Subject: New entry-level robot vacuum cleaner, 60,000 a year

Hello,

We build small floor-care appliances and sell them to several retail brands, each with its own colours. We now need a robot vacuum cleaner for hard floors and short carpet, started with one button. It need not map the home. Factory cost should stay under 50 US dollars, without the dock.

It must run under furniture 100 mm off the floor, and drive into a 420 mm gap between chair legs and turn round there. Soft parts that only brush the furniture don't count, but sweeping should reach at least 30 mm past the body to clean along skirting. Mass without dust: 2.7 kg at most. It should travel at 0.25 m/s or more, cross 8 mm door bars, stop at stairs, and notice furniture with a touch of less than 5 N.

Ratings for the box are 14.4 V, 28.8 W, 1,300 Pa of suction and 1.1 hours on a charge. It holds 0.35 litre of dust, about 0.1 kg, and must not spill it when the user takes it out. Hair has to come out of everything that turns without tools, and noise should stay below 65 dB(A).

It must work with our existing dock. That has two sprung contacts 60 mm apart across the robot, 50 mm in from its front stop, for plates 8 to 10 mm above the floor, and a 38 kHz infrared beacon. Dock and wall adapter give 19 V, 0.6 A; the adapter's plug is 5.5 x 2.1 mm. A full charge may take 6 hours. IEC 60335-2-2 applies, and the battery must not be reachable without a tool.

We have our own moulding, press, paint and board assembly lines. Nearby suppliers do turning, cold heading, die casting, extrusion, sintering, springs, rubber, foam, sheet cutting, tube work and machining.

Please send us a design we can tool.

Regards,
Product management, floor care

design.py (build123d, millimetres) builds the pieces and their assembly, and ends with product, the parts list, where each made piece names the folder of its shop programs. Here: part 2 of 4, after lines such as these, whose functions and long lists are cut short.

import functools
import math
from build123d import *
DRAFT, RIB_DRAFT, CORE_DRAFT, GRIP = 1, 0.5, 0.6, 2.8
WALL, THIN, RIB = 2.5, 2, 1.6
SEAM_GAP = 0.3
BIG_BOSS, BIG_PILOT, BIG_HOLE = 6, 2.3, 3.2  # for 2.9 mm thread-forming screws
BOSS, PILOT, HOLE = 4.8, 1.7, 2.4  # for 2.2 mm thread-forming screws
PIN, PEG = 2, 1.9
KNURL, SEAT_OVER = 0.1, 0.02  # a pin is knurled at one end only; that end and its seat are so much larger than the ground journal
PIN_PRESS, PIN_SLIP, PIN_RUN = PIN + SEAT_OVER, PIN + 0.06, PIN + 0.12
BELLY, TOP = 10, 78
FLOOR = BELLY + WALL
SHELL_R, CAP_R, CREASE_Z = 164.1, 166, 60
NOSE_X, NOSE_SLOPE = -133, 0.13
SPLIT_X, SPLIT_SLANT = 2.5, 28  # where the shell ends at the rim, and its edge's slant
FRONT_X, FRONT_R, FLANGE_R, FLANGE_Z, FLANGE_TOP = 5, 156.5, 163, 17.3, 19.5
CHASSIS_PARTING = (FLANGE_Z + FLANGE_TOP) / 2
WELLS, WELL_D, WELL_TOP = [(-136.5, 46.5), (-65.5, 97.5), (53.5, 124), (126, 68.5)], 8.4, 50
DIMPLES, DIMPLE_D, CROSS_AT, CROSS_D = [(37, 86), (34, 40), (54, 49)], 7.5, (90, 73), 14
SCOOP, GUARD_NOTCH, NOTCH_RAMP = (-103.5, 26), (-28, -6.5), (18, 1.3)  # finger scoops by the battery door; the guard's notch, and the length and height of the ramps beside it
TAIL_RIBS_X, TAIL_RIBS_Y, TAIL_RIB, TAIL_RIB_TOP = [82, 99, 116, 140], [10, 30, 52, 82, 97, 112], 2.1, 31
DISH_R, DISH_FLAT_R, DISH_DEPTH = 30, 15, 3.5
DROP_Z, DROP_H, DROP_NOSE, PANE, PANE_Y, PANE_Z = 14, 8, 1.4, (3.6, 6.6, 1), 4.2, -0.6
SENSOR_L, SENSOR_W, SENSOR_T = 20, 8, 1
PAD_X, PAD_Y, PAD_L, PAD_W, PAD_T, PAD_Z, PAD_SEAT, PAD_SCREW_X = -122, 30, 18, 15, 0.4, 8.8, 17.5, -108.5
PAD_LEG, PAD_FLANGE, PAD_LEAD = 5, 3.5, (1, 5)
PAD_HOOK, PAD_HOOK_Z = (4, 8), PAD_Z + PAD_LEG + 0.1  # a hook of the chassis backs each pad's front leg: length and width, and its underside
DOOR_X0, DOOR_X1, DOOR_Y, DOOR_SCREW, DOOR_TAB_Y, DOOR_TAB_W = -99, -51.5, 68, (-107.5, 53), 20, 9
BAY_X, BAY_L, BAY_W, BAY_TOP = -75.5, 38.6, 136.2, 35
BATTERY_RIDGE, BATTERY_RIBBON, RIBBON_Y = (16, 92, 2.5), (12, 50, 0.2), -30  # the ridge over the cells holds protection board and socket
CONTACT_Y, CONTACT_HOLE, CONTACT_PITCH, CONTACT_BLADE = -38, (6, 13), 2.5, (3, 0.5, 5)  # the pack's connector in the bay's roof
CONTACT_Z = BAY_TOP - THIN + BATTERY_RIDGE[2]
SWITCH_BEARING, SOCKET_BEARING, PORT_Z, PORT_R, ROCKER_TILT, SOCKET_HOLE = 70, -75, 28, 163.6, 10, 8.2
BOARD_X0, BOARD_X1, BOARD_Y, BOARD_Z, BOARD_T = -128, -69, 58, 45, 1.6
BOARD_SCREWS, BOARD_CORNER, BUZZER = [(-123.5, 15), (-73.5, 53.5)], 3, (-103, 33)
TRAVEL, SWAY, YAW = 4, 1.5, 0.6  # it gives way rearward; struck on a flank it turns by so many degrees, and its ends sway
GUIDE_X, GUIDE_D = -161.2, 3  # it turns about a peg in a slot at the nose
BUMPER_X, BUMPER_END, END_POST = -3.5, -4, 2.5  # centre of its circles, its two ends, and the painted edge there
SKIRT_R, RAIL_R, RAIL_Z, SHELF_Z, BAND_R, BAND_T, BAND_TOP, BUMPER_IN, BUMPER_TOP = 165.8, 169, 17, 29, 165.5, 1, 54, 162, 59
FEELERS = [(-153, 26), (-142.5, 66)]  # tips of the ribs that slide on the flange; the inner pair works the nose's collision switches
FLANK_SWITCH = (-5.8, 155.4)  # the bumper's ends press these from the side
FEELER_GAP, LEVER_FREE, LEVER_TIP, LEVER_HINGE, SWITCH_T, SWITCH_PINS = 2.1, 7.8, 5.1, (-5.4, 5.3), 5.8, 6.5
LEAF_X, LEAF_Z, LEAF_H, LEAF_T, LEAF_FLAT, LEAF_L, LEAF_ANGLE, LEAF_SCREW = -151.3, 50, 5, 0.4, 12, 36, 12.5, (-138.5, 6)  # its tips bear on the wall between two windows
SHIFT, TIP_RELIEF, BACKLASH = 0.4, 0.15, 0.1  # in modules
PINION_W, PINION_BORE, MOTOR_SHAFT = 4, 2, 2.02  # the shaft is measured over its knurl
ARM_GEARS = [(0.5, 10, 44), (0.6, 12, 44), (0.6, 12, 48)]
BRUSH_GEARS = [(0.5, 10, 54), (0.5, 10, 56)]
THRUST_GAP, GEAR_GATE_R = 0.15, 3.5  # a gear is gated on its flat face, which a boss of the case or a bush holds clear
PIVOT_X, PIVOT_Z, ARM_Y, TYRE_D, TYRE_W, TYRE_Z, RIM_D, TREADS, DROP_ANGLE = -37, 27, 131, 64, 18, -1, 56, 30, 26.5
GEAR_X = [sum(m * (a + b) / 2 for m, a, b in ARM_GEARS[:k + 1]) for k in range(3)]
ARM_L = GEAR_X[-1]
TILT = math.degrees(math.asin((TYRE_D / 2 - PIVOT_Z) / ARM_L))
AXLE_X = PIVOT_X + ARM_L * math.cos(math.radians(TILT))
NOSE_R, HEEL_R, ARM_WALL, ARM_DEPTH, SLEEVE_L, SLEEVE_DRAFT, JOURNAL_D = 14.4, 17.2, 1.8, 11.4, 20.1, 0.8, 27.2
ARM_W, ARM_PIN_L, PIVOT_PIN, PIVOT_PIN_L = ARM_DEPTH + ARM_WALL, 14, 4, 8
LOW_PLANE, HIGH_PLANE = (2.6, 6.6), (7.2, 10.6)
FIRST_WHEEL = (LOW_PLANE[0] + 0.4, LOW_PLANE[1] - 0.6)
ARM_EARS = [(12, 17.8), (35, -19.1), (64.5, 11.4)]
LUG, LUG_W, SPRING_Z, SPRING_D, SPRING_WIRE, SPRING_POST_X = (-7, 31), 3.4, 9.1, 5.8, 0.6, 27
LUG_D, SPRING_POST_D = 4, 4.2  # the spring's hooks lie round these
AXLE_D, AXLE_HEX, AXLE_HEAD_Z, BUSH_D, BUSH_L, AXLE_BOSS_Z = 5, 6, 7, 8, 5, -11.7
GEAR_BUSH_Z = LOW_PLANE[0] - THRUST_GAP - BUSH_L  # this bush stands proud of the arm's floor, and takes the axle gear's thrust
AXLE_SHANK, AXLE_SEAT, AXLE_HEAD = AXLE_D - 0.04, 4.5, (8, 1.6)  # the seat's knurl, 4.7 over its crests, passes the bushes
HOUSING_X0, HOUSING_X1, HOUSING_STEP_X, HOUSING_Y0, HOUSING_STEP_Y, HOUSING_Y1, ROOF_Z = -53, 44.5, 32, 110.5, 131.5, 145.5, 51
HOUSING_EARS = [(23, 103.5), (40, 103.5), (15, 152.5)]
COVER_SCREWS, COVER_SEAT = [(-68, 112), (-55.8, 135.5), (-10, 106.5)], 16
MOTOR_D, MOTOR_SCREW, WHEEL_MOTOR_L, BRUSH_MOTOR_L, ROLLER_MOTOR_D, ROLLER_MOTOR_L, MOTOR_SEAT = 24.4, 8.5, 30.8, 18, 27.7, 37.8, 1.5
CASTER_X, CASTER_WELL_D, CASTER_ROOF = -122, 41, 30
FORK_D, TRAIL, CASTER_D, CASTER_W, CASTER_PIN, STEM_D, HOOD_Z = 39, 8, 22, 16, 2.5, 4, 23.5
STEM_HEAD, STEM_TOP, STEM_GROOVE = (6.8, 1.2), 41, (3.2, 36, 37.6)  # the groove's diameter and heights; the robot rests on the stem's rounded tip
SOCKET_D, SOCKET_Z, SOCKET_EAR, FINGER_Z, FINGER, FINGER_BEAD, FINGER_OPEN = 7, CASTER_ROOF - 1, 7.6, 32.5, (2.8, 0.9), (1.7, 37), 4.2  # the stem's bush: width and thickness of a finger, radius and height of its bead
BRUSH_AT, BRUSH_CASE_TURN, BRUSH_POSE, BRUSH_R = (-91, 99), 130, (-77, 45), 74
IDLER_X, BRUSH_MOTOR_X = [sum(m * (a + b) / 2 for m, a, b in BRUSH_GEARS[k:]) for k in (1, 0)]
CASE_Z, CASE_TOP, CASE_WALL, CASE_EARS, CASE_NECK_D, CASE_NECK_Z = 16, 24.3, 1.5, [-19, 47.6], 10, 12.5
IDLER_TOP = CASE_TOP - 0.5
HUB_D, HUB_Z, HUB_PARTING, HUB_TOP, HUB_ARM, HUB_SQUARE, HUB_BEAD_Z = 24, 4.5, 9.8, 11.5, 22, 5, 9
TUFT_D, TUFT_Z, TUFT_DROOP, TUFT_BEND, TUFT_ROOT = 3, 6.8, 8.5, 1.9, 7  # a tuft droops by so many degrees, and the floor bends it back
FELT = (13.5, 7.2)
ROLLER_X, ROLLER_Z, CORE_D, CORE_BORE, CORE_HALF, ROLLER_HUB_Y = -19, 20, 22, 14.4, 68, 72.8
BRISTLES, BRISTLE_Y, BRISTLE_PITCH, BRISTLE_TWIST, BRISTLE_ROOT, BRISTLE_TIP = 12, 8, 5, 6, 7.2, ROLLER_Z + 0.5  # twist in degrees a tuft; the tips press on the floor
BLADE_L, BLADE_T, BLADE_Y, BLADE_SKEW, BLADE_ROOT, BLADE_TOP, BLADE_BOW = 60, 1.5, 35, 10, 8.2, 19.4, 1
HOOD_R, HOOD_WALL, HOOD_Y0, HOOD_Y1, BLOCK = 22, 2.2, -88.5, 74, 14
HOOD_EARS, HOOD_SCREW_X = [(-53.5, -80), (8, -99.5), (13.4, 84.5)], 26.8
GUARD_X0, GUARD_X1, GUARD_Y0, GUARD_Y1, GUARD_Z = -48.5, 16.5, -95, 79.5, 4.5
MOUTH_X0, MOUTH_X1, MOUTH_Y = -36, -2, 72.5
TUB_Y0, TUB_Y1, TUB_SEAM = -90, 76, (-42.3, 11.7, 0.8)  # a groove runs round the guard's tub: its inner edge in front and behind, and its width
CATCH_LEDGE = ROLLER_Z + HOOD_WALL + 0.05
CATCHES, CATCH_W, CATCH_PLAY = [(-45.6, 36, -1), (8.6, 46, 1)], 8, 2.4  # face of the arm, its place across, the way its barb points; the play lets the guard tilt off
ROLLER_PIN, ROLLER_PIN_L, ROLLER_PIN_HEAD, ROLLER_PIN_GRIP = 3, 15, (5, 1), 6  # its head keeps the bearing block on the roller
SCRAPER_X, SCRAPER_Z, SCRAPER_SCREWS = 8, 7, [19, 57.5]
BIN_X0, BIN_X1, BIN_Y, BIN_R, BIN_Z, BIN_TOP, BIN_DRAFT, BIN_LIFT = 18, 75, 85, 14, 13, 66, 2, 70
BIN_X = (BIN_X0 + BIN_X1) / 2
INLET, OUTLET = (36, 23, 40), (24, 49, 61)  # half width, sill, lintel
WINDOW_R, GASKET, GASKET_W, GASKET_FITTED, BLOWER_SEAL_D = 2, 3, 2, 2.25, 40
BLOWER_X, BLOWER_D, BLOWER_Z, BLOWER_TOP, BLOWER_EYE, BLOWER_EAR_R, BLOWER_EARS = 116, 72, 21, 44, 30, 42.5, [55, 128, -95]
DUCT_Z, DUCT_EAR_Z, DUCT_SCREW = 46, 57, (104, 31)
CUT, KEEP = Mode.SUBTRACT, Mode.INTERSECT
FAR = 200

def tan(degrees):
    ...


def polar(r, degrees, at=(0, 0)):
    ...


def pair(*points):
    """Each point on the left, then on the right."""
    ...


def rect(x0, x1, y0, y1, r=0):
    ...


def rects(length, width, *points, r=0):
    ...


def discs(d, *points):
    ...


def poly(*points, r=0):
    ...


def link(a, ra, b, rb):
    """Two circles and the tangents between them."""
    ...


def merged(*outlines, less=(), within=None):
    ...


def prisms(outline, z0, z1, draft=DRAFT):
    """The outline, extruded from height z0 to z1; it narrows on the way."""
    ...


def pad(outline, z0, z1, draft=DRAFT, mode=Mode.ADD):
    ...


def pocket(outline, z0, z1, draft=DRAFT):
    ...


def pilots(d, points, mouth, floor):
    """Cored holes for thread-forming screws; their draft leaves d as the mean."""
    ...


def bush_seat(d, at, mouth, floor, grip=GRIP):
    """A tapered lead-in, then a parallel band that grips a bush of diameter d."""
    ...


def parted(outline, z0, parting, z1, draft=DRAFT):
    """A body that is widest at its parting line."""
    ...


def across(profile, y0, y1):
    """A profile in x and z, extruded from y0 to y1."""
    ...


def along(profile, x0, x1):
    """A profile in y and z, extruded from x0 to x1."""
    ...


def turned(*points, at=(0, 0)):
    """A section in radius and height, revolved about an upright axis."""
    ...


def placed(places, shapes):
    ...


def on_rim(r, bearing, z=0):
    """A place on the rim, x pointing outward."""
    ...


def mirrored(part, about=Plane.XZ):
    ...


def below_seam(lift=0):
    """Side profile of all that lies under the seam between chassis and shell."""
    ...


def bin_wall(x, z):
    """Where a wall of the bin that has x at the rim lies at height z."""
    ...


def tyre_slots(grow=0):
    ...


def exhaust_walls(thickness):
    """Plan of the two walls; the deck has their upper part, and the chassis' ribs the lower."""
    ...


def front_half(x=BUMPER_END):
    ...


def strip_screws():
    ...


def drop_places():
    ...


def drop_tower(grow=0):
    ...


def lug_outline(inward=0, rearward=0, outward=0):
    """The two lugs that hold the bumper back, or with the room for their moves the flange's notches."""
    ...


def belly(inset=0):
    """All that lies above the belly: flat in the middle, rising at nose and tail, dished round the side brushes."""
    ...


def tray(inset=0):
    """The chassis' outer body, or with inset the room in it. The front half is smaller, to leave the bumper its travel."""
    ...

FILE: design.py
def door_plan(grow=0):
    x, y = DOOR_SCREW
    with BuildSketch() as plan:
        add([rect(DOOR_X0 - grow, DOOR_X1 + grow, -DOOR_Y - grow, DOOR_Y + grow, 5.5 + grow), rects(34 + 2 * grow, 18 + 2 * grow, *pair((x + 8.5, y)), r=6 + grow)])
    return plan.sketch


def make_battery_door():
    with BuildPart() as door:
        pad(door_plan(), BELLY, BELLY + THIN, 0)
        pad(rects(3, DOOR_TAB_W, *pair((DOOR_X1 - 1.5, DOOR_TAB_Y))), BELLY + THIN, FLOOR + 1.5, 0)  # tabs over the chassis' edge
        pad(rects(2.2, DOOR_TAB_W, *pair((DOOR_X1 + 1.1, DOOR_TAB_Y))), FLOOR + 0.1, FLOOR + 1.5, 0)
        pocket(discs(BIG_HOLE, *pair(DOOR_SCREW)), BELLY, FLOOR, 0)
        pocket(discs(6, *pair(DOOR_SCREW)), BELLY, BELLY + 0.8, 0)
        pocket(rects(BATTERY_RIBBON[0] + 3, BATTERY_RIBBON[1] + 4, (BAY_X, RIBBON_Y), r=1), BELLY + THIN, BELLY + THIN - 0.4, 0)  # for the pack's ribbon
    return door.part


def cover_plan(grow=0):
    """Outline of the right wheel cover."""
    with BuildSketch() as plan:
        Polygon((-75.5, 108), (-52, 108), (-52, 101), (-2, 101), (-2, HOUSING_Y0), (-25, HOUSING_Y0), (-25, ARM_Y - 0.5), (-39, ARM_Y - 0.5), (-39, 146), (-42, 146), (-62, 137), (-62, 129), (-75.5, 120), align=None)
        if grow:
            offset(amount=grow, kind=Kind.INTERSECTION)
        fillet(plan.vertices().group_by(Axis.X)[0], 3.5 + grow)
    return plan.sketch


def wheel_bay(grow=0, front=HOUSING_X0):
    """Plan of the room for the right wheel and its arm."""
    return merged(rect(front - grow, HOUSING_X1 + grow, HOUSING_Y0 - grow, HOUSING_STEP_Y + grow, 1 + grow), rect(front - grow, HOUSING_STEP_X + grow, HOUSING_Y0 + 5, HOUSING_Y1 + grow, 1 + grow))


def both_sides(outline):
    return [outline, outline.mirror(Plane.XZ)]


def brush_places():
    return [Location((x, y, 0), (0, 0, -math.copysign(BRUSH_CASE_TURN, y))) for x, y in pair(BRUSH_AT)]


def switch_spots():
    """Where the four collision switches lie, between their two pegs: two in the nose, then two on the flanks."""
    x, y = FEELERS[0]
    return pair((x + FEELER_GAP + LEVER_FREE, y - LEVER_TIP + 0.6), FLANK_SWITCH)


def port_place(bearing, out=0):
    """A place on the side wall, z pointing outward."""
    return Location(Plane((*polar(PORT_R + out, bearing), PORT_Z), polar(1, bearing + 90), polar(1, bearing)))


def switch_cutter():
    """The seat and the cut-out of the rocker switch (19.2 x 13)."""
    with BuildPart() as switch:
        pad(rects(22, 16, (0, 0), r=1), 0, 60, 0)
        pad(rects(19.2, 13, (0, 0)), 0, -2.9, 0)
    return switch.solid().moved(port_place(SWITCH_BEARING))


def belt_bulge(inset=0):
    """The belly bulges under the roller's pulley."""
    with BuildPart() as bulge:
        add(across(poly((-40 + inset, FLOOR - 1 + inset), (-27.5 + inset / 4, 4.2 + inset), (-6 - inset / 4, 4.2 + inset), (6.5 - inset, FLOOR - 1 + inset)), 0, FAR))
        pad(rect(-FAR, FAR, GUARD_Y1 + 0.1 + inset, 100.6 - inset), FLOOR + 1, 0, mode=KEEP)
    return bulge.solid()


def case_screws():
    return [tuple((place * Pos(x, 0)).position)[:2] for place in brush_places() for x in CASE_EARS]


def module_screws():
    return [*pair(*HOUSING_EARS), *HOOD_EARS]


def tab_slots():
    """Slots in the battery bay for the door's tabs."""
    return prisms(rects(8, DOOR_TAB_W + 1.4, *pair((DOOR_X1 - 4 + SEAM_GAP, DOOR_TAB_Y))), BELLY, BAY_TOP, CORE_DRAFT)


def pad_windows(top):
    """Openings in the belly for the charging pads."""
    return prisms(rects(PAD_L + 1, PAD_W + 1, *pair((PAD_X, PAD_Y))), BELLY, top, RIB_DRAFT)


def tail_ribs():
    """A grid that stiffens the floor behind the bin; it is lower under the blower."""
    half, clear, chord = TAIL_RIB / 2, BLOWER_D / 2 + 8, lambda v: math.sqrt((SHELL_R - 8) ** 2 - v * v)
    first, last = TAIL_RIBS_X[0], TAIL_RIBS_Y[-1]
    low = [*[rect(first, FAR, side * y - half, side * y + half) for y in TAIL_RIBS_Y for side in (-1, 1)], *[rects(TAIL_RIB, 2 * min(last, chord(x) + 12), (x, 0)) for x in TAIL_RIBS_X]]
    high = [*[rect(first, chord(y), side * y - half, side * y + half) for y in TAIL_RIBS_Y if y > clear for side in (-1, 1)],
            *[rect(x - half, x + half, side * clear, side * min(last + 3, chord(x))) for x in TAIL_RIBS_X for side in (-1, 1)]]
    return [*prisms(low, BELLY, BLOWER_Z - 1, RIB_DRAFT), *prisms([*high, *exhaust_walls(TAIL_RIB)], BELLY, TAIL_RIB_TOP, RIB_DRAFT)]


def chassis_bosses():
    caster, tower_top = (CASTER_X, 0), CASTER_ROOF + WALL
    pegs = [(x, y + side * SWITCH_PINS / 2) for x, y in switch_spots()[:2] for side in (-1, 1)]
    ridge_w, ridge_l, ridge_h = BATTERY_RIDGE
    with BuildPart() as inside:
        add([*prisms(discs(WELL_D + 4, *pair(*WELLS)), BELLY, WELL_TOP + 1.5),
             *prisms(rects(BAY_L + 4.4, BAY_W + 4.4, (BAY_X, 0), r=3.4), BELLY, BAY_TOP),
             *prisms(rects(ridge_w + 5.2, ridge_l + 5.2, (BAY_X, 0), r=3), BAY_TOP, BAY_TOP + ridge_h),
             *prisms(door_plan(WALL), BELLY, FLOOR + THIN, 0),
             *prisms(discs(CASTER_WELL_D + 2 * WALL, caster), BELLY, tower_top),
             *prisms(discs(SOCKET_D + 4.4, caster), tower_top, STEM_TOP - 1.2),
             *prisms(discs(STEM_D + 4.4, caster), STEM_TOP - 1.2, STEM_TOP + 1.4),
             *prisms(discs(BOSS, (CASTER_X + SOCKET_EAR, 0)), tower_top, CASTER_ROOF + 7.7),
             *prisms(discs(BIG_BOSS, *pair(*BOARD_SCREWS)), CASTER_ROOF, BOARD_Z),
             *prisms(rects(10, 2.2, *pair((BOARD_X0 + 7, BOARD_Y - 1.5))), BELLY, BOARD_Z, RIB_DRAFT),
             *prisms(rects(2, 12, (BOARD_X1 - 1.2, 0)), BAY_TOP - 1, BOARD_Z, RIB_DRAFT),
             *prisms(discs(BOSS + 0.4, *pair(LEAF_SCREW)), CASTER_ROOF, LEAF_Z),
             *prisms(discs(BIG_BOSS, *pair(DOOR_SCREW)), FLOOR, 21),
             *prisms(discs(BIG_BOSS, *module_screws()), BELLY, FLANGE_TOP),
             *prisms(discs(BOSS, *case_screws()), BELLY, CASE_TOP - THIN),
             *prisms(discs(BOSS, *pair((PAD_SCREW_X, PAD_Y))), BELLY, PAD_SEAT),
             *prisms(rects(6, 2.4, *[(x - 1.5, y) for x, y in pegs]), BELLY, FLANGE_TOP),  # seats and pegs of the collision switches
             *prisms(discs(PEG, *pegs), FLANGE_TOP, FLANGE_TOP + 3, 0),
             *prisms([place * drop_tower() for place in drop_places()], BELLY, FLANGE_TOP),
             *prisms(rects(2.2, 2 * OUTLET[0] + 9, (BIN_X1 + 0.5, 0)), BELLY, DUCT_Z - 2, RIB_DRAFT),  # closes the bin's well under the fan duct
             *tail_ribs()])
        add(tray(WALL / 2), mode=KEEP)
    return inside.part


def make_chassis(drilled=True):
    wells, caster, pads = pair(*WELLS), (CASTER_X, 0), pair((PAD_X, PAD_Y))
    crosses = [Location((*at, 0), (0, 0, turn)) * rects(CROSS_D + 1, 1.2, (0, 0)) for at in pair(CROSS_AT) for turn in (45, -45)]
    (notch_x0, notch_x1), (ramp_l, ramp_h), (ridge_w, ridge_l, ridge_h) = GUARD_NOTCH, NOTCH_RAMP, BATTERY_RIDGE
    ramps = [poly((x + way * ramp_l, BELLY), (x, BELLY - ramp_h), (x, BELLY)) for x, way in ((notch_x0 - 0.5, -1), (notch_x1 + 0.5, 1))]
    flange = merged(discs(2 * FLANGE_R, (FRONT_X, 0)), within=discs(2 * (SKIRT_R - THIN - SWAY - 0.2), (BUMPER_X + TRAVEL, 0)))
    with BuildPart() as chassis:
        add(tray())
        add(across(below_seam(), -FAR, FAR), mode=KEEP)
        pad([place * drop_tower() for place in drop_places()[:3]], CHASSIS_PARTING, BELLY)
        add(belly(), mode=KEEP)
        pad(merged(flange, rect(GUIDE_X - GUIDE_D / 2, NOSE_X, -6, 6, 1), within=front_half(SPLIT_X + 1)), FLANGE_Z, FLANGE_TOP, 0)
        add(tray(WALL), mode=CUT)
        add([chassis_bosses(), belt_bulge(), *[solid for ramp in ramps for solid in across(ramp, GUARD_Y0 - 5, GUARD_Y0 - 1)]])
        pad(discs(PEG, *[(x + side * SWITCH_PINS / 2, y) for x, y in switch_spots()[2:] for side in (-1, 1)]), FLANGE_TOP, FLANGE_TOP + 3, 0)  # pegs of the flanks' switches
        add([belt_bulge(1.7),
             # screw wells, with a seat for each of the deck's bosses
             *prisms(discs(WELL_D, *wells), BELLY, WELL_TOP - THIN),
             *prisms(discs(BIG_HOLE, *wells), WELL_TOP - THIN, WELL_TOP, 0),
             *prisms(discs(BIG_BOSS + 0.3, *wells), WELL_TOP + 1.5, WELL_TOP, 10),
             # battery bay and door
             *prisms(door_plan(SEAM_GAP), BELLY, BELLY + THIN, 0),
             *prisms(rects(BAY_L, BAY_W, (BAY_X, 0), r=1.2), BELLY + THIN, BAY_TOP - THIN, RIB_DRAFT),
             *prisms(rects(ridge_w + 1.2, ridge_l + 1.2, (BAY_X, 0), r=1), BAY_TOP - THIN, CONTACT_Z),
             *prisms(rects(*CONTACT_HOLE, (BAY_X, CONTACT_Y)), CONTACT_Z, CONTACT_Z + THIN, 0),
             *tab_slots(),
             *prisms(rects(4, DOOR_TAB_W + 1, *pair((DOOR_X1 + 2, DOOR_TAB_Y))), FLOOR + THIN, FLOOR, 0),
             # caster well and charging pads
             *prisms(discs(CASTER_WELL_D, caster), BELLY, CASTER_ROOF),
             *prisms(discs(SOCKET_D - 0.08, caster), CASTER_ROOF, FINGER_Z, 0),
             *prisms(discs(SOCKET_D - 0.08, caster), FINGER_Z, STEM_GROOVE[2] + 0.3),
             *prisms(discs(STEM_D + 0.2, caster), STEM_GROOVE[2], STEM_TOP, 0),
             *prisms(rects(PAD_L + 4, PAD_W + 3, *pads, r=2), BELLY, BELLY + 0.6, 0),
             *pad_windows(BAY_TOP),
             # openings for the wheel modules, the roller and the side brushes
             *prisms(both_sides(merged(cover_plan(SEAM_GAP), wheel_bay(0, -39))), BELLY, COVER_SEAT + 1, 0),
             *[room for side in (-1, 1) for room in across(discs(2 * NOSE_R + 1.2, (PIVOT_X, PIVOT_Z)), side * ARM_Y, side * HOUSING_Y1)],
             *prisms([rect(GUARD_X0, GUARD_X1, GUARD_Y0, GUARD_Y1, 1.5), rect(*GUARD_NOTCH, GUARD_Y0 - 2.5, GUARD_Y0 + 1, 1)], BELLY, FLOOR + THIN, 0),
             *prisms(discs(CASE_NECK_D + 0.3, *pair(BRUSH_AT)), BELLY, CASE_Z + 1, 0),
             *prisms([place * brush_case_plan(0.4) for place in brush_places()], FLANGE_TOP, CASE_Z),
             # drop sensors
             *prisms([place * rects(SENSOR_W - 2, SENSOR_L - 2, (0, 0)) for place in drop_places()], BELLY, DROP_Z),
             *prisms([place * rects(SENSOR_W, SENSOR_L, (0, 0)) for place in drop_places()], FLANGE_TOP, DROP_Z),
             # notches of the flange for the bumper's bosses, its lugs and its peg
             *prisms([rect(-FAR, x + TRAVEL + 3.6, y - 3.3 - SWAY, y + 3.3 + SWAY, 3.5) - discs(2 * FRONT_R + 0.2, (FRONT_X, 0)) for x, y in strip_screws()], FLANGE_Z, FLANGE_TOP, 0),
             *prisms([*lug_outline(SWAY, TRAVEL + 1, 5), rect(-FAR, GUIDE_X + TRAVEL + GUIDE_D / 2 + 0.2, -GUIDE_D / 2 - 0.15, GUIDE_D / 2 + 0.15, GUIDE_D / 2)], FLANGE_Z, FLANGE_TOP, 0),
             # pilot holes
             *pilots(BIG_PILOT, pair(*BOARD_SCREWS), BOARD_Z, BAY_TOP),
             *pilots(BIG_PILOT, module_screws(), FLANGE_TOP, FLOOR - 1.2),
             *pilots(BIG_PILOT, pair(DOOR_SCREW), BELLY + THIN, 21),
             *pilots(PILOT, pair(LEAF_SCREW), LEAF_Z, LEAF_Z - 10),
             *pilots(PILOT, [(CASTER_X + SOCKET_EAR, 0)], CASTER_ROOF, CASTER_ROOF + 6.3),
             *pilots(PILOT, case_screws(), CASE_TOP - THIN, CASE_Z - 0.5),
             *pilots(PILOT, pair((PAD_SCREW_X, PAD_Y)), PAD_SEAT, BELLY + 0.8),
             # the rocker switch, and a panel for the M8 charging socket
             switch_cutter(),
             *prisms(on_rim(PORT_R, SOCKET_BEARING) * merged(rect(-0.3, 9, -8, 8), rects(9, 1.6, *pair((3.5, 7.8)))), BELLY, PORT_Z + 9, 0.75),
             # shallow marks in the belly
             *prisms(discs(DIMPLE_D, *pair(*DIMPLES)), BELLY, BELLY + 0.5, 0),
             *prisms(rects(5, 11, *pair(SCOOP), r=2.4), BELLY, BELLY + 0.8, 55),
             *prisms(merged(discs(CROSS_D, *pair(CROSS_AT)), rects(2, 6, (CROSS_AT[0], CROSS_AT[1] + 8), r=0.9), less=crosses), BELLY, BELLY + 0.9, 0)], mode=CUT)
        pad(rects(*PAD_HOOK, *pair((PAD_X - (PAD_L + 1) / 2, PAD_Y))), FLOOR, PAD_HOOK_Z + THIN)
        add(pad_windows(PAD_HOOK_Z), mode=CUT)
        if drilled:
            add(placed([port_place(SOCKET_BEARING)], prisms(discs(SOCKET_HOLE), 1, -3, 0)), mode=CUT)
    return chassis.part


def make_drop_holder():
    """Lamp and receiver each have a black chamber and a window of their own, so only the floor can pass light between them."""
    length, width, _ = PANE
    with BuildPart() as holder:
        pad(rects(SENSOR_W, SENSOR_L, (0, 0)), DROP_H, 0)
        pad(rects(SENSOR_W - 2.3, SENSOR_L - 2.3, (0, 0)), 0, -DROP_NOSE, 0)
        pocket(rects(SENSOR_W - 2.4, 8, *pair((0, 4.8))), DROP_H, 1.2)
        pocket(rects(length + 0.1, width + 0.1, *pair((0, PANE_Y))), 1.2, PANE_Z, 0)
        pocket(rects(length - 0.8, width - 0.8, *pair((0, PANE_Y))), PANE_Z, -DROP_NOSE, 0)
    return holder.part


def make_drop_window():
    with BuildPart() as pane:
        pad(rects(*PANE[:2], (0, 0), r=0.5), 0, PANE[2], 0)
    return pane.part


def make_charging_pad():
    t, high = PAD_T, PAD_SEAT - PAD_Z
    with BuildSketch() as section:
        with BuildLine():
            FilletPolyline((-PAD_L / 2, PAD_LEG), (-PAD_L / 2, 0), (PAD_L / 2, 0), (PAD_L / 2, high), (PAD_SCREW_X - PAD_X + PAD_FLANGE, high), radius=[4 * t, 4 * t, 2 * t])
            offset(amount=t, side=Side.LEFT)
        make_face()
    with BuildPart() as contact:
        add(across(section.sketch, -PAD_W / 2, PAD_W / 2))
        pocket([discs(HOLE, (PAD_SCREW_X - PAD_X, 0)), discs(1.2, (PAD_SCREW_X - PAD_X + PAD_LEAD[0], PAD_LEAD[1]))], high - 1, high + 1, 0)  # for its screw and its lead
    return contact.part


# ---------------------------------------------------------------- gears

@functools.cache
def toothed(module, teeth, pinion):
    """Involute teeth. A pinion is shifted out and has a tooth on its x axis; a wheel is shifted in and has a gap there."""
    shift, pitch, alpha = SHIFT if pinion else -SHIFT, module * teeth / 2, math.radians(20)
    base, root, tip = pitch * math.cos(alpha), pitch - module * (1.25 - shift), pitch + module * (1 + shift - TIP_RELIEF * pinion)
    thickness = module * (math.pi / 2 + 2 * shift * math.tan(alpha) - BACKLASH)
    involute = lambda angle: math.tan(angle) - angle
    half = lambda r: math.degrees(thickness / (2 * pitch) + involute(alpha) - involute(math.acos(min(base / r, 1))))
    start, step = max(base, root), 360 / teeth
    with BuildLine() as tooth:
        for side in (-1, 1):
            ThreePointArc(*[polar(r, side * half(r)) for r in (start, (start + tip) / 2, tip)])
            if root < start:
                Line(polar(root, side * half(root)), polar(start, side * half(start)))
        Line(polar(tip, -half(tip)), polar(tip, half(tip)))
        Line(polar(root, half(root)), polar(root, step - half(root)))
    return Face(Wire([edge.rotate(Axis.Z, (k + 0.5 * (not pinion)) * step) for k in range(teeth) for edge in tooth.edges()]))


def regular(across_flats, sides):
    with BuildSketch() as outline:
        RegularPolygon(across_flats / 2, sides, major_radius=False, rotation=45 * (sides == 4))
    return outline.sketch


def make_motor_pinion():
    module, teeth, _ = ARM_GEARS[0]
    with BuildPart() as pinion:
        pad(toothed(module, teeth, True), 0, PINION_W, 0)
        pocket(discs(PINION_BORE), 0, PINION_W, 0)
    return pinion.part


def cluster(wheel, wheel_span, pinion, pinion_span, hub_span):
    """The wheel of one stage and the pinion of the next, on one hub."""
    with BuildPart() as gear:
        pad(toothed(wheel[0], wheel[2], False), *wheel_span, 0)
        pad(toothed(pinion[0], pinion[1], True), *pinion_span, 0)
        pad(discs(3.9), *hub_span, 0)
        pocket(discs(PIN_RUN), *hub_span, 0)
    return gear.part


def make_first_gear():
    return cluster(ARM_GEARS[0], FIRST_WHEEL, ARM_GEARS[1], (FIRST_WHEEL[1], HIGH_PLANE[1] + 0.2), (FIRST_WHEEL[0], ARM_DEPTH - THRUST_GAP))


def make_second_gear():
    return cluster(ARM_GEARS[1], HIGH_PLANE, ARM_GEARS[2], (LOW_PLANE[0] - 0.2, HIGH_PLANE[0]), (ARM_WALL + THRUST_GAP, HIGH_PLANE[1]))


def make_axle_gear():
    module, _, teeth = ARM_GEARS[2]
    with BuildPart() as gear:
        pad(toothed(module, teeth, False), *LOW_PLANE, 0)
        pocket(merged(discs(23.5), less=[discs(10)]), LOW_PLANE[1], LOW_PLANE[1] - 1.8, 0)
        pad(discs(8.6), LOW_PLANE[0], AXLE_HEAD_Z, 0)
        pocket(regular(AXLE_HEX - 0.04, 6), ARM_WALL, AXLE_HEAD_Z, 0)
    return gear.part


# ---------------------------------------------------------------- drive wheels

def arm_plan(grow=0):
    return link((0, 0), NOSE_R + grow, (ARM_L, 0), HEEL_R + grow)


def arm_plate():
    ears = [link((min(x, ARM_L), 0), 5, (x, y), BOSS / 2 + 0.1) for x, y in ARM_EARS]
    return merged(arm_plan(), *ears)


def make_left_gear_arm():
    axle, pins = (ARM_L, 0), [(x, 0) for x in GEAR_X[:2]]
    seat = SPRING_Z - SPRING_D / 2 - 0.15
    with BuildPart() as arm:
        pad(arm_plate(), 0, ARM_WALL, 0)
        pad(arm_plan(), ARM_WALL, ARM_DEPTH)
        pad(merged(link((LUG[0], 5), LUG_W / 2, LUG, LUG_W / 2), discs(BOSS + 1, LUG)), 0, seat)  # lever for the spring
        pad(poly((LUG[0] - 4.5, 7), (LUG[0] + 9, 12), (LUG[0] + 1.2, LUG[1] - 6), (LUG[0] - 1.2, LUG[1] - 6)), 0, 3, 0)  # its gusset
        pad(discs(LUG_D, LUG), seat, seat + SPRING_D + 0.3)
        pocket(arm_plan(-ARM_WALL), ARM_DEPTH, ARM_WALL)
        pad(merged(discs(BOSS, pins[0]), less=[discs(PIN_RUN, pins[0])]), ARM_WALL, FIRST_WHEEL[0] - THRUST_GAP, 0)  # thrust boss of the first gear
        pad(discs(2 * NOSE_R), 0, -SLEEVE_L, SLEEVE_DRAFT)  # the sleeve round the motor is the arm's inner journal
        pad(discs(JOURNAL_D), -SLEEVE_L, -SLEEVE_L - 3)
        pocket(discs(MOTOR_D + 0.72), -SLEEVE_L - 3, 0, CORE_DRAFT)
        pad(discs(BUSH_D + 4, axle), 0, AXLE_BOSS_Z)
        pocket(discs(AXLE_D + 1.2, axle), AXLE_BOSS_Z, ARM_WALL)
        add([bush_seat(BUSH_D, axle, ARM_WALL, GEAR_BUSH_Z), bush_seat(BUSH_D, axle, AXLE_BOSS_Z, AXLE_BOSS_Z + BUSH_L)], mode=CUT)
        pocket([discs(6.5), discs(2.7, *pair((0, MOTOR_SCREW))), discs(HOLE, *ARM_EARS)], 0, ARM_WALL, 0)
        pocket(discs(5.3, *pair((0, MOTOR_SCREW))), ARM_WALL, MOTOR_SEAT, 0)
        pocket(discs(PIN_PRESS, *pins), 0, ARM_WALL, 0)
        add(pilots(PILOT, [LUG], seat + SPRING_D + 0.3, 2), mode=CUT)
    return arm.part

def make_left_arm_lid():
    with BuildPart() as lid:
        pad(arm_plate(), ARM_DEPTH, ARM_W, 0)
        pad(merged(arm_plan(-ARM_WALL - 0.1), less=[arm_plan(-ARM_WALL - 1.3)]), ARM_DEPTH, ARM_DEPTH - 0.5, 0)  # lap against dust
        pad(discs(BOSS, *ARM_EARS), ARM_DEPTH, ARM_WALL)
        pad(discs(7.4), ARM_DEPTH, ARM_DEPTH - 2.8, 0)
        pad(discs(7.4), ARM_W, ARM_W + 1, 0)
        pocket(discs(PIVOT_PIN + 0.15), ARM_W + 1, ARM_DEPTH - 1.6, 0)  # outer journal
        pad(discs(BOSS, (GEAR_X[1], 0)), ARM_DEPTH, HIGH_PLANE[1] + THRUST_GAP, 0)  # thrust boss of the second gear
        pocket(discs(PIN_SLIP, *[(x, 0) for x in GEAR_X[:2]]), HIGH_PLANE[1], ARM_W, 0)
        add(pilots(PILOT, ARM_EARS, ARM_WALL, ARM_DEPTH), mode=CUT)
    return lid.part


def make_right_gear_arm():
    return mirrored(make_left_gear_arm())


def make_right_arm_lid():
    return mirrored(make_left_arm_lid())


def axle_shank():
    """Half section of the shank: the wheel's seat, a cone, and the journal."""
    tip, step, seat, r = TYRE_Z - TYRE_W, AXLE_BOSS_Z - 0.15, AXLE_SEAT / 2, AXLE_SHANK / 2
    return [(0, tip), (seat - 0.4, tip), (seat, tip + 0.4), (seat, step), (r, step + 0.4), (r, LOW_PLANE[0])]


def make_axle():
    neck = LOW_PLANE[0]
    with BuildPart() as axle:
        add(turned(*axle_shank(), (0, neck)))
        pad(regular(AXLE_HEX, 6), neck, AXLE_HEAD_Z, 0)
        pad(discs(AXLE_HEAD[0]), AXLE_HEAD_Z, AXLE_HEAD_Z + AXLE_HEAD[1], 0)
    return axle.part


def make_wheel():
    inner, hub_top = TYRE_Z - TYRE_W, AXLE_BOSS_Z - 0.15
    with BuildPart() as wheel:
        pad(discs(RIM_D), TYRE_Z, inner)
        pocket(discs(RIM_D - 2 * THIN), TYRE_Z, inner + THIN)
        pad([Rot(0, 0, turn) * rects(RIM_D - 3, 1.4, (0, 0)) for turn in (0, 60, 120)], inner + THIN, hub_top - 1)  # spokes
        pad(discs(10), inner + THIN, hub_top)
        pocket(discs(AXLE_SEAT - 0.06), inner, hub_top, 0)
    return wheel.part


def make_tyre():
    step, middle, depth = 360 / TREADS, TYRE_Z - TYRE_W / 2, 1.5
    with BuildPart() as tyre:
        pad(discs(TYRE_D), TYRE_Z, TYRE_Z - TYRE_W, 0)
        for row, side in enumerate((TYRE_Z, TYRE_Z - TYRE_W)):  # two staggered rows of blocks
            pocket([Rot(0, 0, (k + row / 2 + 0.25) * step - TILT) * rects(2 * depth, 2, (TYRE_D / 2, 0)) for k in range(TREADS)], side, middle, 0)
        pocket(discs(RIM_D - 0.08), TYRE_Z, TYRE_Z - TYRE_W)
    return tyre.part


def on_arm(point, drop=0):
    """x and z in the robot of a point on the arm."""
    turned_point = Vector(*point).rotate(Axis.Z, TILT - drop)
    return PIVOT_X + turned_point.X, PIVOT_Z + turned_point.Y


SPRING_Y, SPRING_HEIGHT = ARM_Y + SPRING_Z, on_arm(LUG)[1]
SPRING_X0, SPRING_X1 = on_arm(LUG)[0] + LUG_D / 2, SPRING_POST_X - SPRING_POST_D / 2
DROP_SWITCH = (on_arm(LUG, DROP_ANGLE)[0] + BOSS / 2 + 0.5 + LEVER_FREE - 1.7, ARM_Y + 2.5 - LEVER_TIP, ROOF_Z + THIN + 1.5)


def make_wheel_spring():
    with BuildPart() as spring:  # drawn from lug to post; its crossed hooks go on round both, under flange screws
        pad(merged(discs(SPRING_D), less=[discs(SPRING_D - 2 * SPRING_WIRE)]), 0, SPRING_X1 - SPRING_X0, 0)
    return spring.part


def pivot_bore():
    return across(discs(PIVOT_PIN + SEAT_OVER, (PIVOT_X, PIVOT_Z)), HOUSING_Y1 - 1, FAR)[0]


def journal_notch():
    r = JOURNAL_D / 2 + 0.12
    arch = merged(discs(2 * r, (PIVOT_X, PIVOT_Z)), poly((PIVOT_X - r, PIVOT_Z), (PIVOT_X - r - 0.4, BELLY), (PIVOT_X + r + 0.4, BELLY), (PIVOT_X + r, PIVOT_Z)))
    return across(arch, HOUSING_Y0 - 4, HOUSING_Y0 + 2)[0]


def make_right_wheel_housing():
    roof, parting, post_top = ROOF_Z + THIN, FLANGE_TOP, SPRING_HEIGHT + SPRING_D / 2 + 0.2
    front, side, rear = COVER_SCREWS
    lug_x, lug_z = on_arm((LUG[0] + LUG_W / 2, LUG[1] - 5), DROP_ANGLE)
    stop_x = lug_x + (roof - lug_z) * tan(DROP_ANGLE - TILT)
    x, y, z = DROP_SWITCH
    pegs = [(x, y + way * SWITCH_PINS / 2) for way in (-1, 1)]
    rim = FRONT_R - WALL - 0.4
    with BuildPart() as pivot_boss:
        add(across(merged(discs(8, (PIVOT_X, PIVOT_Z)), poly((PIVOT_X - 4, PIVOT_Z), (PIVOT_X - 4.2, parting), (PIVOT_X + 4.2, parting), (PIVOT_X + 4, PIVOT_Z))), HOUSING_Y1, FAR))
        pad(rect(-FAR, 0, 0, HOUSING_Y1 + 3.5), parting, roof, mode=KEEP)
    with BuildPart() as housing:
        add(parted(wheel_bay(THIN), FLOOR + 0.05, parting, roof))
        add(parted(discs(BOSS + 0.4, *COVER_SCREWS), COVER_SEAT, parting, parting + 4.8))
        tabs = [link(front, 2, (HOUSING_X0 - 1, front[1] + 2), 3), link(side, 2, (HOUSING_X0 - 1, side[1]), 2.5)]
        pad([*tabs, *[link(at, 3.4, (at[0], min(max(at[1], HOUSING_Y0), HOUSING_Y1)), 3.5) for at in HOUSING_EARS]], parting, parting + THIN, 0)
        add(pivot_boss.part)
        add(turned((rim - 0.2, BELLY), (FAR, BELLY), (FAR, parting), (rim, parting), at=(FRONT_X, 0)), mode=CUT)  # it stands on the chassis' rim here
        pocket(rect(HOUSING_X0 + 1, PIVOT_X - 2, HOUSING_Y1 - 2, FAR), BELLY, parting)
        add(turned((0, 0), (DISH_R + 1, 0), (DISH_R + 1, COVER_SEAT), (0, COVER_SEAT), at=BRUSH_AT), mode=CUT)
        pocket(rect(0, FAR, HOUSING_Y1 - 7, FAR), BELLY, FLOOR + 1.4, 0)
        pocket([discs(7.9, front), link(side, 3.95, (HOUSING_X0 + 2, side[1]), 3.95), link(rear, 3.95, (rear[0], HOUSING_Y0 + 2), 3.95)], BELLY, COVER_SEAT)  # room for the cover's bosses
        pocket(wheel_bay(0.13), FLOOR, ROOF_Z)
        pad(rects(THIN, ARM_W + 1, (AXLE_X, ARM_Y + ARM_W / 2 + 0.5)), ROOF_Z, TYRE_D / 2 + HEEL_R, 0)  # the robot's weight rests on the arm here
        pad(discs(SPRING_POST_D, (SPRING_POST_X, SPRING_Y)), roof, post_top)
        pad(rects(6, 2.4, *[(px - 1.5, py) for px, py in pegs]), roof, z, 0)
        pad(discs(PEG, *pegs), z, z + 3, 0)
        pocket([tyre_slots()[1], rect(HOUSING_X0 + 1, stop_x, ARM_Y - 0.5, HOUSING_Y1 - 0.55)], ROOF_Z, roof, 0)  # for the tyre and the arm's lever
        add([journal_notch(), pivot_bore()], mode=CUT)
        pocket(discs(BIG_HOLE, *HOUSING_EARS), parting, parting + THIN, 0)
        add([*pilots(PILOT, COVER_SCREWS, COVER_SEAT, parting + 3.6), *pilots(PILOT, [(SPRING_POST_X, SPRING_Y)], post_top, ROOF_Z + 1)], mode=CUT)
    return housing.part


def make_right_wheel_cover():
    pivot = (PIVOT_X, PIVOT_Z)
    with BuildPart() as saddle:  # lower half of the arm's inner bearing
        pad(rect(PIVOT_X - JOURNAL_D / 2 - 0.2, PIVOT_X + JOURNAL_D / 2 + 0.2, HOUSING_Y0 - THIN, HOUSING_Y0), FLOOR - 1, PIVOT_Z - 7)
        add(across(discs(JOURNAL_D + 0.24, pivot), 0, FAR), mode=CUT)
    with BuildPart() as cover:
        pad(rect(-90, 10, 90, 155), BELLY, COVER_SEAT + 1, 0)
        add(belly(WALL), mode=CUT)
        pad(discs(7.4, *COVER_SCREWS), FLOOR - 1, COVER_SEAT)
        add(belly(), mode=KEEP)
        add(across(merged(discs(2 * (PIVOT_Z - BELLY) + 3, pivot), within=rect(-FAR, 0, 0, BELLY + 1)), 0, FAR))  # the barrel under the motor
        pad(cover_plan(), 0, TOP, 0, KEEP)
        add(across(discs(2 * NOSE_R + 1.6, pivot), HOUSING_Y0, FAR), mode=CUT)
        add(saddle.part)
        pocket(discs(4.6, *COVER_SCREWS), BELLY, COVER_SEAT - 3.2, 0)
        pocket(discs(HOLE, *COVER_SCREWS), BELLY, COVER_SEAT, 0)
        pocket(rects(7, 5, *[(-55.5, 114.5 + 6.2 * k) for k in range(3)]), BELLY, BELLY + 0.4, 0)
    return cover.part


def make_left_wheel_housing():
    return mirrored(make_right_wheel_housing())


def make_left_wheel_cover():
    return mirrored(make_right_wheel_cover())


# ---------------------------------------------------------------- caster

def caster_room(grow=0):
    """The wheel's room, which is open to the rear."""
    return rect(TRAIL - CASTER_D / 2 - 1 - grow, FORK_D, -CASTER_W / 2 - 0.5 - grow, CASTER_W / 2 + 0.5 + grow, 5 + grow)


def fork_bowl(inset=0):
    with BuildPart() as bowl:
        with BuildSketch(Plane.XZ):
            with BuildLine():
                r = FORK_D / 2 - inset
                ThreePointArc((0, 5.5 + inset), (0.55 * r, 6.8 + inset), (r, 11.5 + inset))
                Polyline((r, 11.5 + inset), (r + 0.1, 16), (0, 16), (0, 5.5 + inset))
            make_face()
        revolve(axis=Axis.Z)
    return bowl.solid()


def caster_bore():
    return across(discs(CASTER_PIN + SEAT_OVER, (TRAIL, CASTER_D / 2)), -FAR, FAR)[0]


def make_caster_fork():
    with BuildPart() as hollow:  # the bowl is cored out ahead of the axle's seats
        add(fork_bowl(THIN))
        pad(merged(rect(-FORK_D, TRAIL - 3.5, -FORK_D, FORK_D), less=[caster_room(RIB)]), 16, 5, mode=KEEP)
    with BuildPart() as fork:
        add(fork_bowl())
        add(hollow.part, mode=CUT)
        pocket(merged(discs(FORK_D - 2 * RIB), less=[caster_room(RIB), rect(TRAIL + 4, FAR, -FAR, FAR)]), 16, 13.6, 0)
        pad(merged(caster_room(RIB), within=discs(FORK_D - 0.4)), 16, HOOD_Z + THIN)
        pad(discs(STEM_D + 4), HOOD_Z, SOCKET_Z - 0.3)
        pocket(caster_room(0.1), 5, HOOD_Z)
        pocket(discs(STEM_D - 0.04), HOOD_Z, CASTER_ROOF, 0)
        add(caster_bore(), mode=CUT)
    return fork.part


def make_caster_wheel():
    r, half = CASTER_D / 2, CASTER_W / 2
    with BuildPart() as wheel:
        with BuildSketch(Plane.XZ):
            with BuildLine():
                ThreePointArc((r - 2.2, -half), (r, 0), (r - 2.2, half))
                Polyline((r - 2.2, half), (CASTER_PIN / 2 + 0.06, half), (CASTER_PIN / 2 + 0.06, -half), (r - 2.2, -half))
            make_face()
            add([poly((3, side * half), (r - 3.6, side * half), (r - 3.8, side), (3.2, side)) for side in (-1, 1)], mode=CUT)
        revolve(axis=Axis.Z)
    return wheel.part


def stem_section():
    r, (head_d, head_h) = STEM_D / 2, STEM_HEAD
    return [(0, HOOD_Z - head_h), (head_d / 2, HOOD_Z - head_h), (head_d / 2, HOOD_Z), (r, HOOD_Z), (r, STEM_TOP - 1), (r - 0.5, STEM_TOP - 0.35), (0.4, STEM_TOP), (0, STEM_TOP)]


def make_caster_stem():
    d, z0, z1 = STEM_GROOVE
    with BuildPart() as stem:
        add(turned(*stem_section()))
        pocket(merged(discs(STEM_D + 1), less=[discs(d)]), z0, z1, 0)
    return stem.part


CASTER_BORE = STEM_D + 0.12


def make_caster_bush():
    """The stem's lower bearing. Its two fingers snap into the groove, and let go when the caster is pulled with about 15 N."""
    r, (width, t), (bead, z), top = CASTER_BORE / 2, FINGER, FINGER_BEAD, STEM_GROOVE[2]
    with BuildPart() as socket:
        add(turned((r, FINGER_Z), (r, z - 0.8), (bead, z - 0.1), (bead, z + 0.15), (r, top - 0.1), (r, top), (r + t - 0.1, top), (r + t, FINGER_Z)))
        pad(rects(width, FAR, (0, 0)), FINGER_Z, top, CORE_DRAFT, KEEP)
        add(turned((r, SOCKET_Z), (SOCKET_D / 2 + 1, SOCKET_Z), (SOCKET_D / 2 + 1, CASTER_ROOF), (SOCKET_D / 2, CASTER_ROOF), (SOCKET_D / 2, FINGER_Z - 0.5), (SOCKET_D / 2 - 0.3, FINGER_Z), (r, FINGER_Z)))
        pad(merged(link((0, 0), SOCKET_D / 2 + 1, (SOCKET_EAR, 0), BOSS / 2), less=[discs(SOCKET_D), discs(HOLE, (SOCKET_EAR, 0))]), SOCKET_Z, CASTER_ROOF, 0)  # a screw keeps it in against that pull
    return socket.part


# ---------------------------------------------------------------- side brushes

def brush_case_plan(grow=0):
    return merged(link((0, 0), 16.4 + grow, (IDLER_X, 0), 15.9 + grow), discs(25.2 + 2 * grow, (BRUSH_MOTOR_X, 0)))


def brush_case_flange():
    return merged(brush_case_plan(), link((CASE_EARS[0], 0), BOSS / 2, (CASE_EARS[1], 0), BOSS / 2))


def make_brush_case():
    floor = CASE_Z + CASE_WALL
    with BuildPart() as case:
        pad(brush_case_plan(), CASE_TOP - THIN, CASE_Z)
        pad(brush_case_flange(), CASE_TOP - THIN, CASE_TOP, 0)
        pocket(brush_case_plan(-CASE_WALL), CASE_TOP, floor)
        pad(discs(CASE_NECK_D), CASE_Z, CASE_NECK_Z)
        pocket([discs(7.15), discs(PIN_PRESS, (IDLER_X, 0))], CASE_NECK_Z, floor, 0)
        pocket(discs(HOLE, *[(x, 0) for x in CASE_EARS]), CASE_TOP - THIN, CASE_TOP, 0)
    return case.part


def make_brush_case_lid():
    motor = (BRUSH_MOTOR_X, 0)
    with BuildPart() as lid:
        pad(brush_case_flange(), CASE_TOP, CASE_TOP + THIN, 0)
        pad(merged(brush_case_plan(-CASE_WALL - 0.1), less=[brush_case_plan(-CASE_WALL - 1.2)], within=rect(-FAR, 3, -FAR, FAR)), CASE_TOP, CASE_TOP - 1.2, 0)
        pad(merged(discs(BOSS, (IDLER_X, 0)), less=[discs(PIN_SLIP, (IDLER_X, 0))]), CASE_TOP, IDLER_TOP + THRUST_GAP, 0)  # thrust boss of the idler
        holes = [discs(3.75), discs(PIN_SLIP, (IDLER_X, 0)), discs(6.5, motor), discs(2.2, *pair((BRUSH_MOTOR_X, MOTOR_SCREW))), discs(HOLE, *[(x, 0) for x in CASE_EARS])]
        pocket(holes, CASE_TOP, CASE_TOP + THIN, 0)
    return lid.part


def make_brush_idler():
    floor = CASE_Z + CASE_WALL
    return cluster(BRUSH_GEARS[0], (floor + 3.9, IDLER_TOP), BRUSH_GEARS[1], (floor + 0.4, floor + 3.9), (floor + THRUST_GAP, IDLER_TOP))


def hub_beads(grow=0, reach=1):
    """Two beads in a brush's socket, with a ramp each way. They snap into grooves of the square shaft."""
    x, land = HUB_SQUARE / 2 - 0.5 - grow, 0.4 + grow
    section = [(x, -land), (x + 0.7, -land - 0.7), (x + reach, -land - 0.7), (x + reach, land + 0.7), (x + 0.7, land + 0.7), (x, land)]
    return [bead for side in (-1, 1) for bead in across(poly(*[(side * a, HUB_BEAD_Z + z) for a, z in section]), -3, 3)]


def make_brush_gear():
    module, _, teeth = BRUSH_GEARS[1]
    floor = CASE_Z + CASE_WALL
    with BuildPart() as gear:
        pad(toothed(module, teeth, False), floor + 0.6, floor + 3.4, 0)
        pad(discs(9), floor + 0.1, floor + 0.6, 0)
        pad(discs(4.4), floor + 3.4, CASE_TOP - 0.15, RIB_DRAFT)
        pad(discs(3.6), CASE_TOP - 0.15, CASE_TOP + THIN, 0)
        pad(discs(7.02), floor + 0.1, HUB_TOP, RIB_DRAFT)
        pad(regular(HUB_SQUARE - 0.2, 4), HUB_TOP, HUB_Z + 2, RIB_DRAFT)
        pocket(discs(2.1), HUB_Z, floor + 1.5, CORE_DRAFT)
        add(hub_beads(0.02), mode=CUT)
    return gear.part


def make_felt_washer():
    with BuildPart() as washer:
        pad(merged(discs(FELT[0]), less=[discs(FELT[1])]), 0, CASE_NECK_Z - HUB_TOP, 0)
    return washer.part


def tuft_places():
    """The mouth of each arm's hole; x points out along the tuft."""
    return [Rot(0, 0, turn) * Location((HUB_ARM, 0, TUFT_Z), (0, TUFT_DROOP, 0)) for turn in (0, 120, 240)]


def make_brush_hub(drilled=True):
    r, parting = HUB_D / 2, HUB_PARTING
    with BuildPart() as hub:
        add(turned((0, HUB_Z - 0.6), (4.6, HUB_Z - 0.6), (5, HUB_Z), (8, HUB_Z + 0.6), (10.8, HUB_Z + 2.4), (r, parting), (r - 0.1, HUB_TOP), (0, HUB_TOP)))
        pad([Rot(0, 0, turn) * rect(8, HUB_ARM, -3, 3) for turn in (0, 120, 240)], parting, HUB_Z + 0.2, 3)
        pocket(merged(discs(HUB_D - 4), less=[discs(HUB_SQUARE + 5)]), HUB_TOP, HUB_TOP - 2.8, 0)
        pocket(regular(HUB_SQUARE - 0.26, 4), HUB_TOP, HUB_Z + 1.7, RIB_DRAFT)
        add(hub_beads())
        if drilled:
            add(placed(tuft_places(), along(discs(TUFT_D), -TUFT_ROOT, 1)), mode=CUT)
    return hub.part


def make_side_tuft():
    length, strands = BRUSH_R - HUB_ARM, 6
    edge = [polar(length, (k - strands / 2) * 3.4, (-0.5, 0)) for k in range(strands + 1)]
    gaps = [poly((16, y * 16 / x), (x + 1, y - 0.55), (x + 1, y + 0.55)) for x, y in edge[1:-1]]
    with BuildPart() as tuft:
        add(along(discs(TUFT_D - 0.06), -TUFT_ROOT + 0.5, 2))
        add(placed([Rot(0, -TUFT_BEND, 0)], prisms(merged(poly((1, -1.2), *edge, (1, 1.2)), less=gaps), -0.7, 0.7, 0)))
    return tuft.part


# ---------------------------------------------------------------- roller

def bristle_places():
    """Two V-shaped rows whose ends lead, so that dirt moves to the middle; z points out along the tuft."""
    rows = [(side * (BRISTLE_Y + k * BRISTLE_PITCH), row - (k - (BRISTLES - 1) / 2) * BRISTLE_TWIST) for row in (90, 270) for side in (-1, 1) for k in range(BRISTLES)]
    return [Location((0, y, 0), (0, turn, 0)) for y, turn in rows]


def blade_places():
    return [Rot(0, turn, 0) * Location((0, side * BLADE_Y, 0), (0, 0, side * BLADE_SKEW)) for turn in (0, 180) for side in (-1, 1)]


def core_bore(side, beyond=0):
    with BuildPart() as bore:
        pad(discs(CORE_BORE + 2 * beyond * tan(RIB_DRAFT + 0.1)), CORE_HALF + beyond, 0, RIB_DRAFT + 0.1)
    return bore.solid().rotate(Axis.X, -90 * side)


def make_roller_core(drilled=True):
    with BuildPart() as core:
        add(across(discs(CORE_D), -CORE_HALF, CORE_HALF))
        add([core_bore(-1), core_bore(1)], mode=CUT)
        add(placed(blade_places(), prisms(rects(BLADE_T + 0.1, BLADE_L + 0.4, (0, 0)), CORE_D / 2, BLADE_ROOT, 0)), mode=CUT)
        pocket(rects(3, 5, *pair((0, CORE_HALF))), CORE_D / 2, 0, 0)  # keyways for the caps
        if drilled:
            add(placed(bristle_places(), prisms(discs(TUFT_D), 5.5, CORE_D, 0)), mode=CUT)
    return core.part


def make_roller_tuft():
    with BuildPart() as tuft:
        add(turned((0, BRISTLE_ROOT), (TUFT_D / 2, BRISTLE_ROOT), (TUFT_D / 2, CORE_D / 2 + 0.5), (2.2, BRISTLE_TIP), (0, BRISTLE_TIP)))
    return tuft.part


def make_roller_blade():
    half, shoulder = BLADE_L / 2, BLADE_TOP - BLADE_BOW
    with BuildSketch() as outline:
        with BuildLine():
            ThreePointArc((-half, shoulder), (0, BLADE_TOP), (half, shoulder))
            Polyline((half, shoulder), (half, BLADE_ROOT), (-half, BLADE_ROOT), (-half, shoulder))
        make_face()
    with BuildPart() as blade:
        add(along(outline.sketch, -BLADE_T / 2, BLADE_T / 2))
    return blade.part


def roller_cap(hole, depth):
    """An end cap: a keyed plug, a flange against hair and a hub. z runs outward from the roller's middle."""
    plug = CORE_HALF - 7
    with BuildPart() as cap:
        pad(discs(26), CORE_HALF, CORE_HALF + THIN, 0)
        pad(discs(CORE_BORE - 0.06), CORE_HALF, plug, RIB_DRAFT + 0.1)
        pad(rect(-1.4, 1.4, 5, CORE_D / 2 - 0.5), CORE_HALF, CORE_HALF - 2.3, 0)
        pad(discs(10), CORE_HALF + THIN, ROLLER_HUB_Y, 0)
        pocket(discs(CORE_BORE - 3.6), plug, ROLLER_HUB_Y - depth - 1.5)
        pocket(hole, ROLLER_HUB_Y, ROLLER_HUB_Y - depth, 0)
    return cap.part


def make_drive_cap():
    return roller_cap(regular(4.9, 4), 5)


def make_idle_cap():
    return roller_cap(discs(ROLLER_PIN + SEAT_OVER), ROLLER_PIN_GRIP)


def make_roller_bearing():
    z0, z1 = ROLLER_HUB_Y + 0.45, ROLLER_HUB_Y + 10
    with BuildPart() as block:
        pad(rects(BLOCK, BLOCK, (0, 0), r=1.5), z1, z0, RIB_DRAFT)
        pocket(merged(rects(BLOCK - 3.4, BLOCK - 3.4, (0, 0), r=1), less=[discs(7)]), z1, z0 + THIN, RIB_DRAFT)
        pocket(discs(ROLLER_PIN + 0.2), z0, z1, 0)
        pocket(discs(7.4), z1, ROLLER_HUB_Y - ROLLER_PIN_GRIP + ROLLER_PIN_L - 0.3, 0)  # room for the pin's head
    return block.part


def hood_section(r, lean):
    """An arch over the roller; its legs lean in or out by the draft."""
    foot = BELLY + THIN
    off = lean * (ROLLER_Z - foot) * tan(DRAFT)
    with BuildSketch() as section:
        with BuildLine():
            ThreePointArc((ROLLER_X - r, ROLLER_Z), (ROLLER_X, ROLLER_Z + r), (ROLLER_X + r, ROLLER_Z))
            Polyline((ROLLER_X + r, ROLLER_Z), (ROLLER_X + r + off, foot), (ROLLER_X - r - off, foot), (ROLLER_X - r, ROLLER_Z))
        make_face()
    return section.sketch


def window(sizes, grow=0):
    half, sill, lintel = sizes
    return rect(-half - grow, half + grow, sill - grow, lintel + grow, WINDOW_R + grow)


def window_core(sizes, x0, x1):
    """The way through a window, from x0 to x1, where it is narrower by its draft."""
    return [solid.moved(Location(Plane.YZ)) for solid in prisms(window(sizes), x0, x1, RIB_DRAFT)]


def facing(x):
    """All that lies on the bin's side of a face that is parallel to the bin's wall, and has x at the rim."""
    return across(poly((bin_wall(x, 0), 0), (bin_wall(x, TOP), TOP), (BIN_X, TOP), (BIN_X, 0)), -FAR, FAR)


def hood_bores(y1):
    return across(discs(PILOT, *[(ROLLER_X + side * HOOD_SCREW_X, ROLLER_Z) for side in (-1, 1)]), HOOD_Y1 - 6, y1)


def make_roller_housing():
    out, top = HOOD_R + HOOD_WALL, ROLLER_Z + HOOD_WALL
    front_ear, rear_ear, drive_ear = HOOD_EARS
    with BuildPart() as room:
        add(across(hood_section(HOOD_R, 1), -FAR, FAR))
        pad(rect(-FAR, FAR, HOOD_Y0 - 0.3, FAR), BELLY, TOP, RIB_DRAFT, KEEP)
    with BuildPart() as fork:  # it holds the idle end's bearing block
        pad(rects(2 * HOOD_R + 2, 2.4, (ROLLER_X, -ROLLER_HUB_Y - 6.5)), ROLLER_Z + out, BELLY + THIN, RIB_DRAFT)
        add(across(hood_section(HOOD_R + 1, 0), -FAR, FAR), mode=KEEP)
        pocket(rects(BLOCK + 0.36, 9, (ROLLER_X, -ROLLER_HUB_Y - 6.5)), BELLY + THIN, ROLLER_Z + BLOCK / 2, RIB_DRAFT)
    with BuildPart() as housing:
        add(across(hood_section(out, -1), -FAR, HOOD_Y1))
        add(parted(rect(-FAR, FAR, HOOD_Y0 - HOOD_WALL, FAR), 0, ROLLER_Z, TOP, RIB_DRAFT), mode=KEEP)
        pad(rect(ROLLER_X, BIN_X0, -INLET[0] - GASKET - 0.3, INLET[0] + GASKET + 0.3), ROLLER_Z, INLET[2] + GASKET)  # duct to the bin
        pad(rect(GUARD_X0 - 1, 12, HOOD_Y0 + 5, HOOD_Y1), ROLLER_Z, top, 0)  # flange for the guard's catches
        ears = [link(front_ear, 3.4, (GUARD_X0, front_ear[1]), 3.4), link(rear_ear, 3.4, (3, HOOD_Y0 + 6), 4), link(drive_ear, 2.9, (drive_ear[0], HOOD_Y1 - 10), 2.9), rect(10, 16.3, 60, 70)]
        pad(ears, ROLLER_Z, top, 0)
        pad(discs(5.6, *HOOD_EARS), ROLLER_Z, FLANGE_TOP, 0)
        add(across(discs(BOSS + 0.6, *[(ROLLER_X + side * HOOD_SCREW_X, ROLLER_Z) for side in (-1, 1)]), HOOD_Y1 - 7, HOOD_Y1))
        add([room.part, *facing(BIN_X0 - GASKET_FITTED), *window_core(INLET, BIN_X0, ROLLER_X), *hood_bores(HOOD_Y1)], mode=CUT)
        add(fork.part)
        pocket([rect(x + way * 0.2, x - way * 2.3, y - CATCH_W / 2 - CATCH_PLAY, y + CATCH_W / 2 + CATCH_PLAY) for x, far, way in CATCHES for y in (-far, far)], ROLLER_Z, top, 0)
        pocket(discs(BIG_HOLE, *HOOD_EARS), FLANGE_TOP, top, 0)
    return housing.part


def guard_tub(inset=0):
    """The guard's ramped tub, or with inset the room in it."""
    ramp, top = 2 * inset, BELLY + THIN + inset / 2
    with BuildPart() as tub:
        add(across(poly((-46 - inset + ramp, top), (-31 + inset / 4, GUARD_Z + inset), (3 - inset / 4, GUARD_Z + inset), (14.6 + inset - ramp, top)), -FAR, FAR))
        pad(rect(-FAR, FAR, TUB_Y0 + inset, TUB_Y1 - inset), top, 0, mode=KEEP)
        if inset:
            pad(rect(MOUTH_X1, FAR, -FAR, FAR), 0, SCRAPER_Z + inset, 0, CUT)
    return tub.solid()


def scraper_screws():
    return pair(*[(SCRAPER_X, y) for y in SCRAPER_SCREWS])


def catch_windows():
    """The room under each barb, which is open downward. Its roof is the 45 degree ramp that lets the guard be pulled off."""
    rooms = []
    for x, far, way in CATCHES:
        with BuildPart() as room:
            pad(rects(1.7, CATCH_W + 0.6, *pair((x + way * 0.75, far))), 0, CATCH_LEDGE + 2, CORE_DRAFT)
            add(across(poly((x - way, 0), (x + way * 2, 0), (x + way * 2, CATCH_LEDGE + 1.8), (x - way, CATCH_LEDGE - 1.2)), -FAR, FAR), mode=KEEP)
        rooms += room.solids()
    return rooms


def guard_catches():
    with BuildPart() as catches:
        for x, far, way in CATCHES:
            root, top = BELLY + 0.5 if way < 0 else SCRAPER_Z + 1, CATCH_LEDGE + 3.2
            hook = poly((x + way * 0.8, root), (x + way * 0.8, CATCH_LEDGE + 1.1), (x - way * 0.1, top), (x - way * 1, top), (x - way * 1.4, root))
            add([arm for y in (-far, far) for arm in across(hook, y - CATCH_W, y + CATCH_W)])
        pad([rects(8, CATCH_W, *pair((x, far))) for x, far, _ in CATCHES], SCRAPER_Z, ROLLER_Z + 10, CORE_DRAFT, KEEP)
    return catches.part


def guard_bevel():
    """The guard tilts about the edge that lies across from its notch."""
    edge = GUARD_Y1 - SEAM_GAP
    return along(poly((edge - 0.6, BELLY), (edge, BELLY), (edge, BELLY + THIN - 0.5)), GUARD_X0, GUARD_X1)
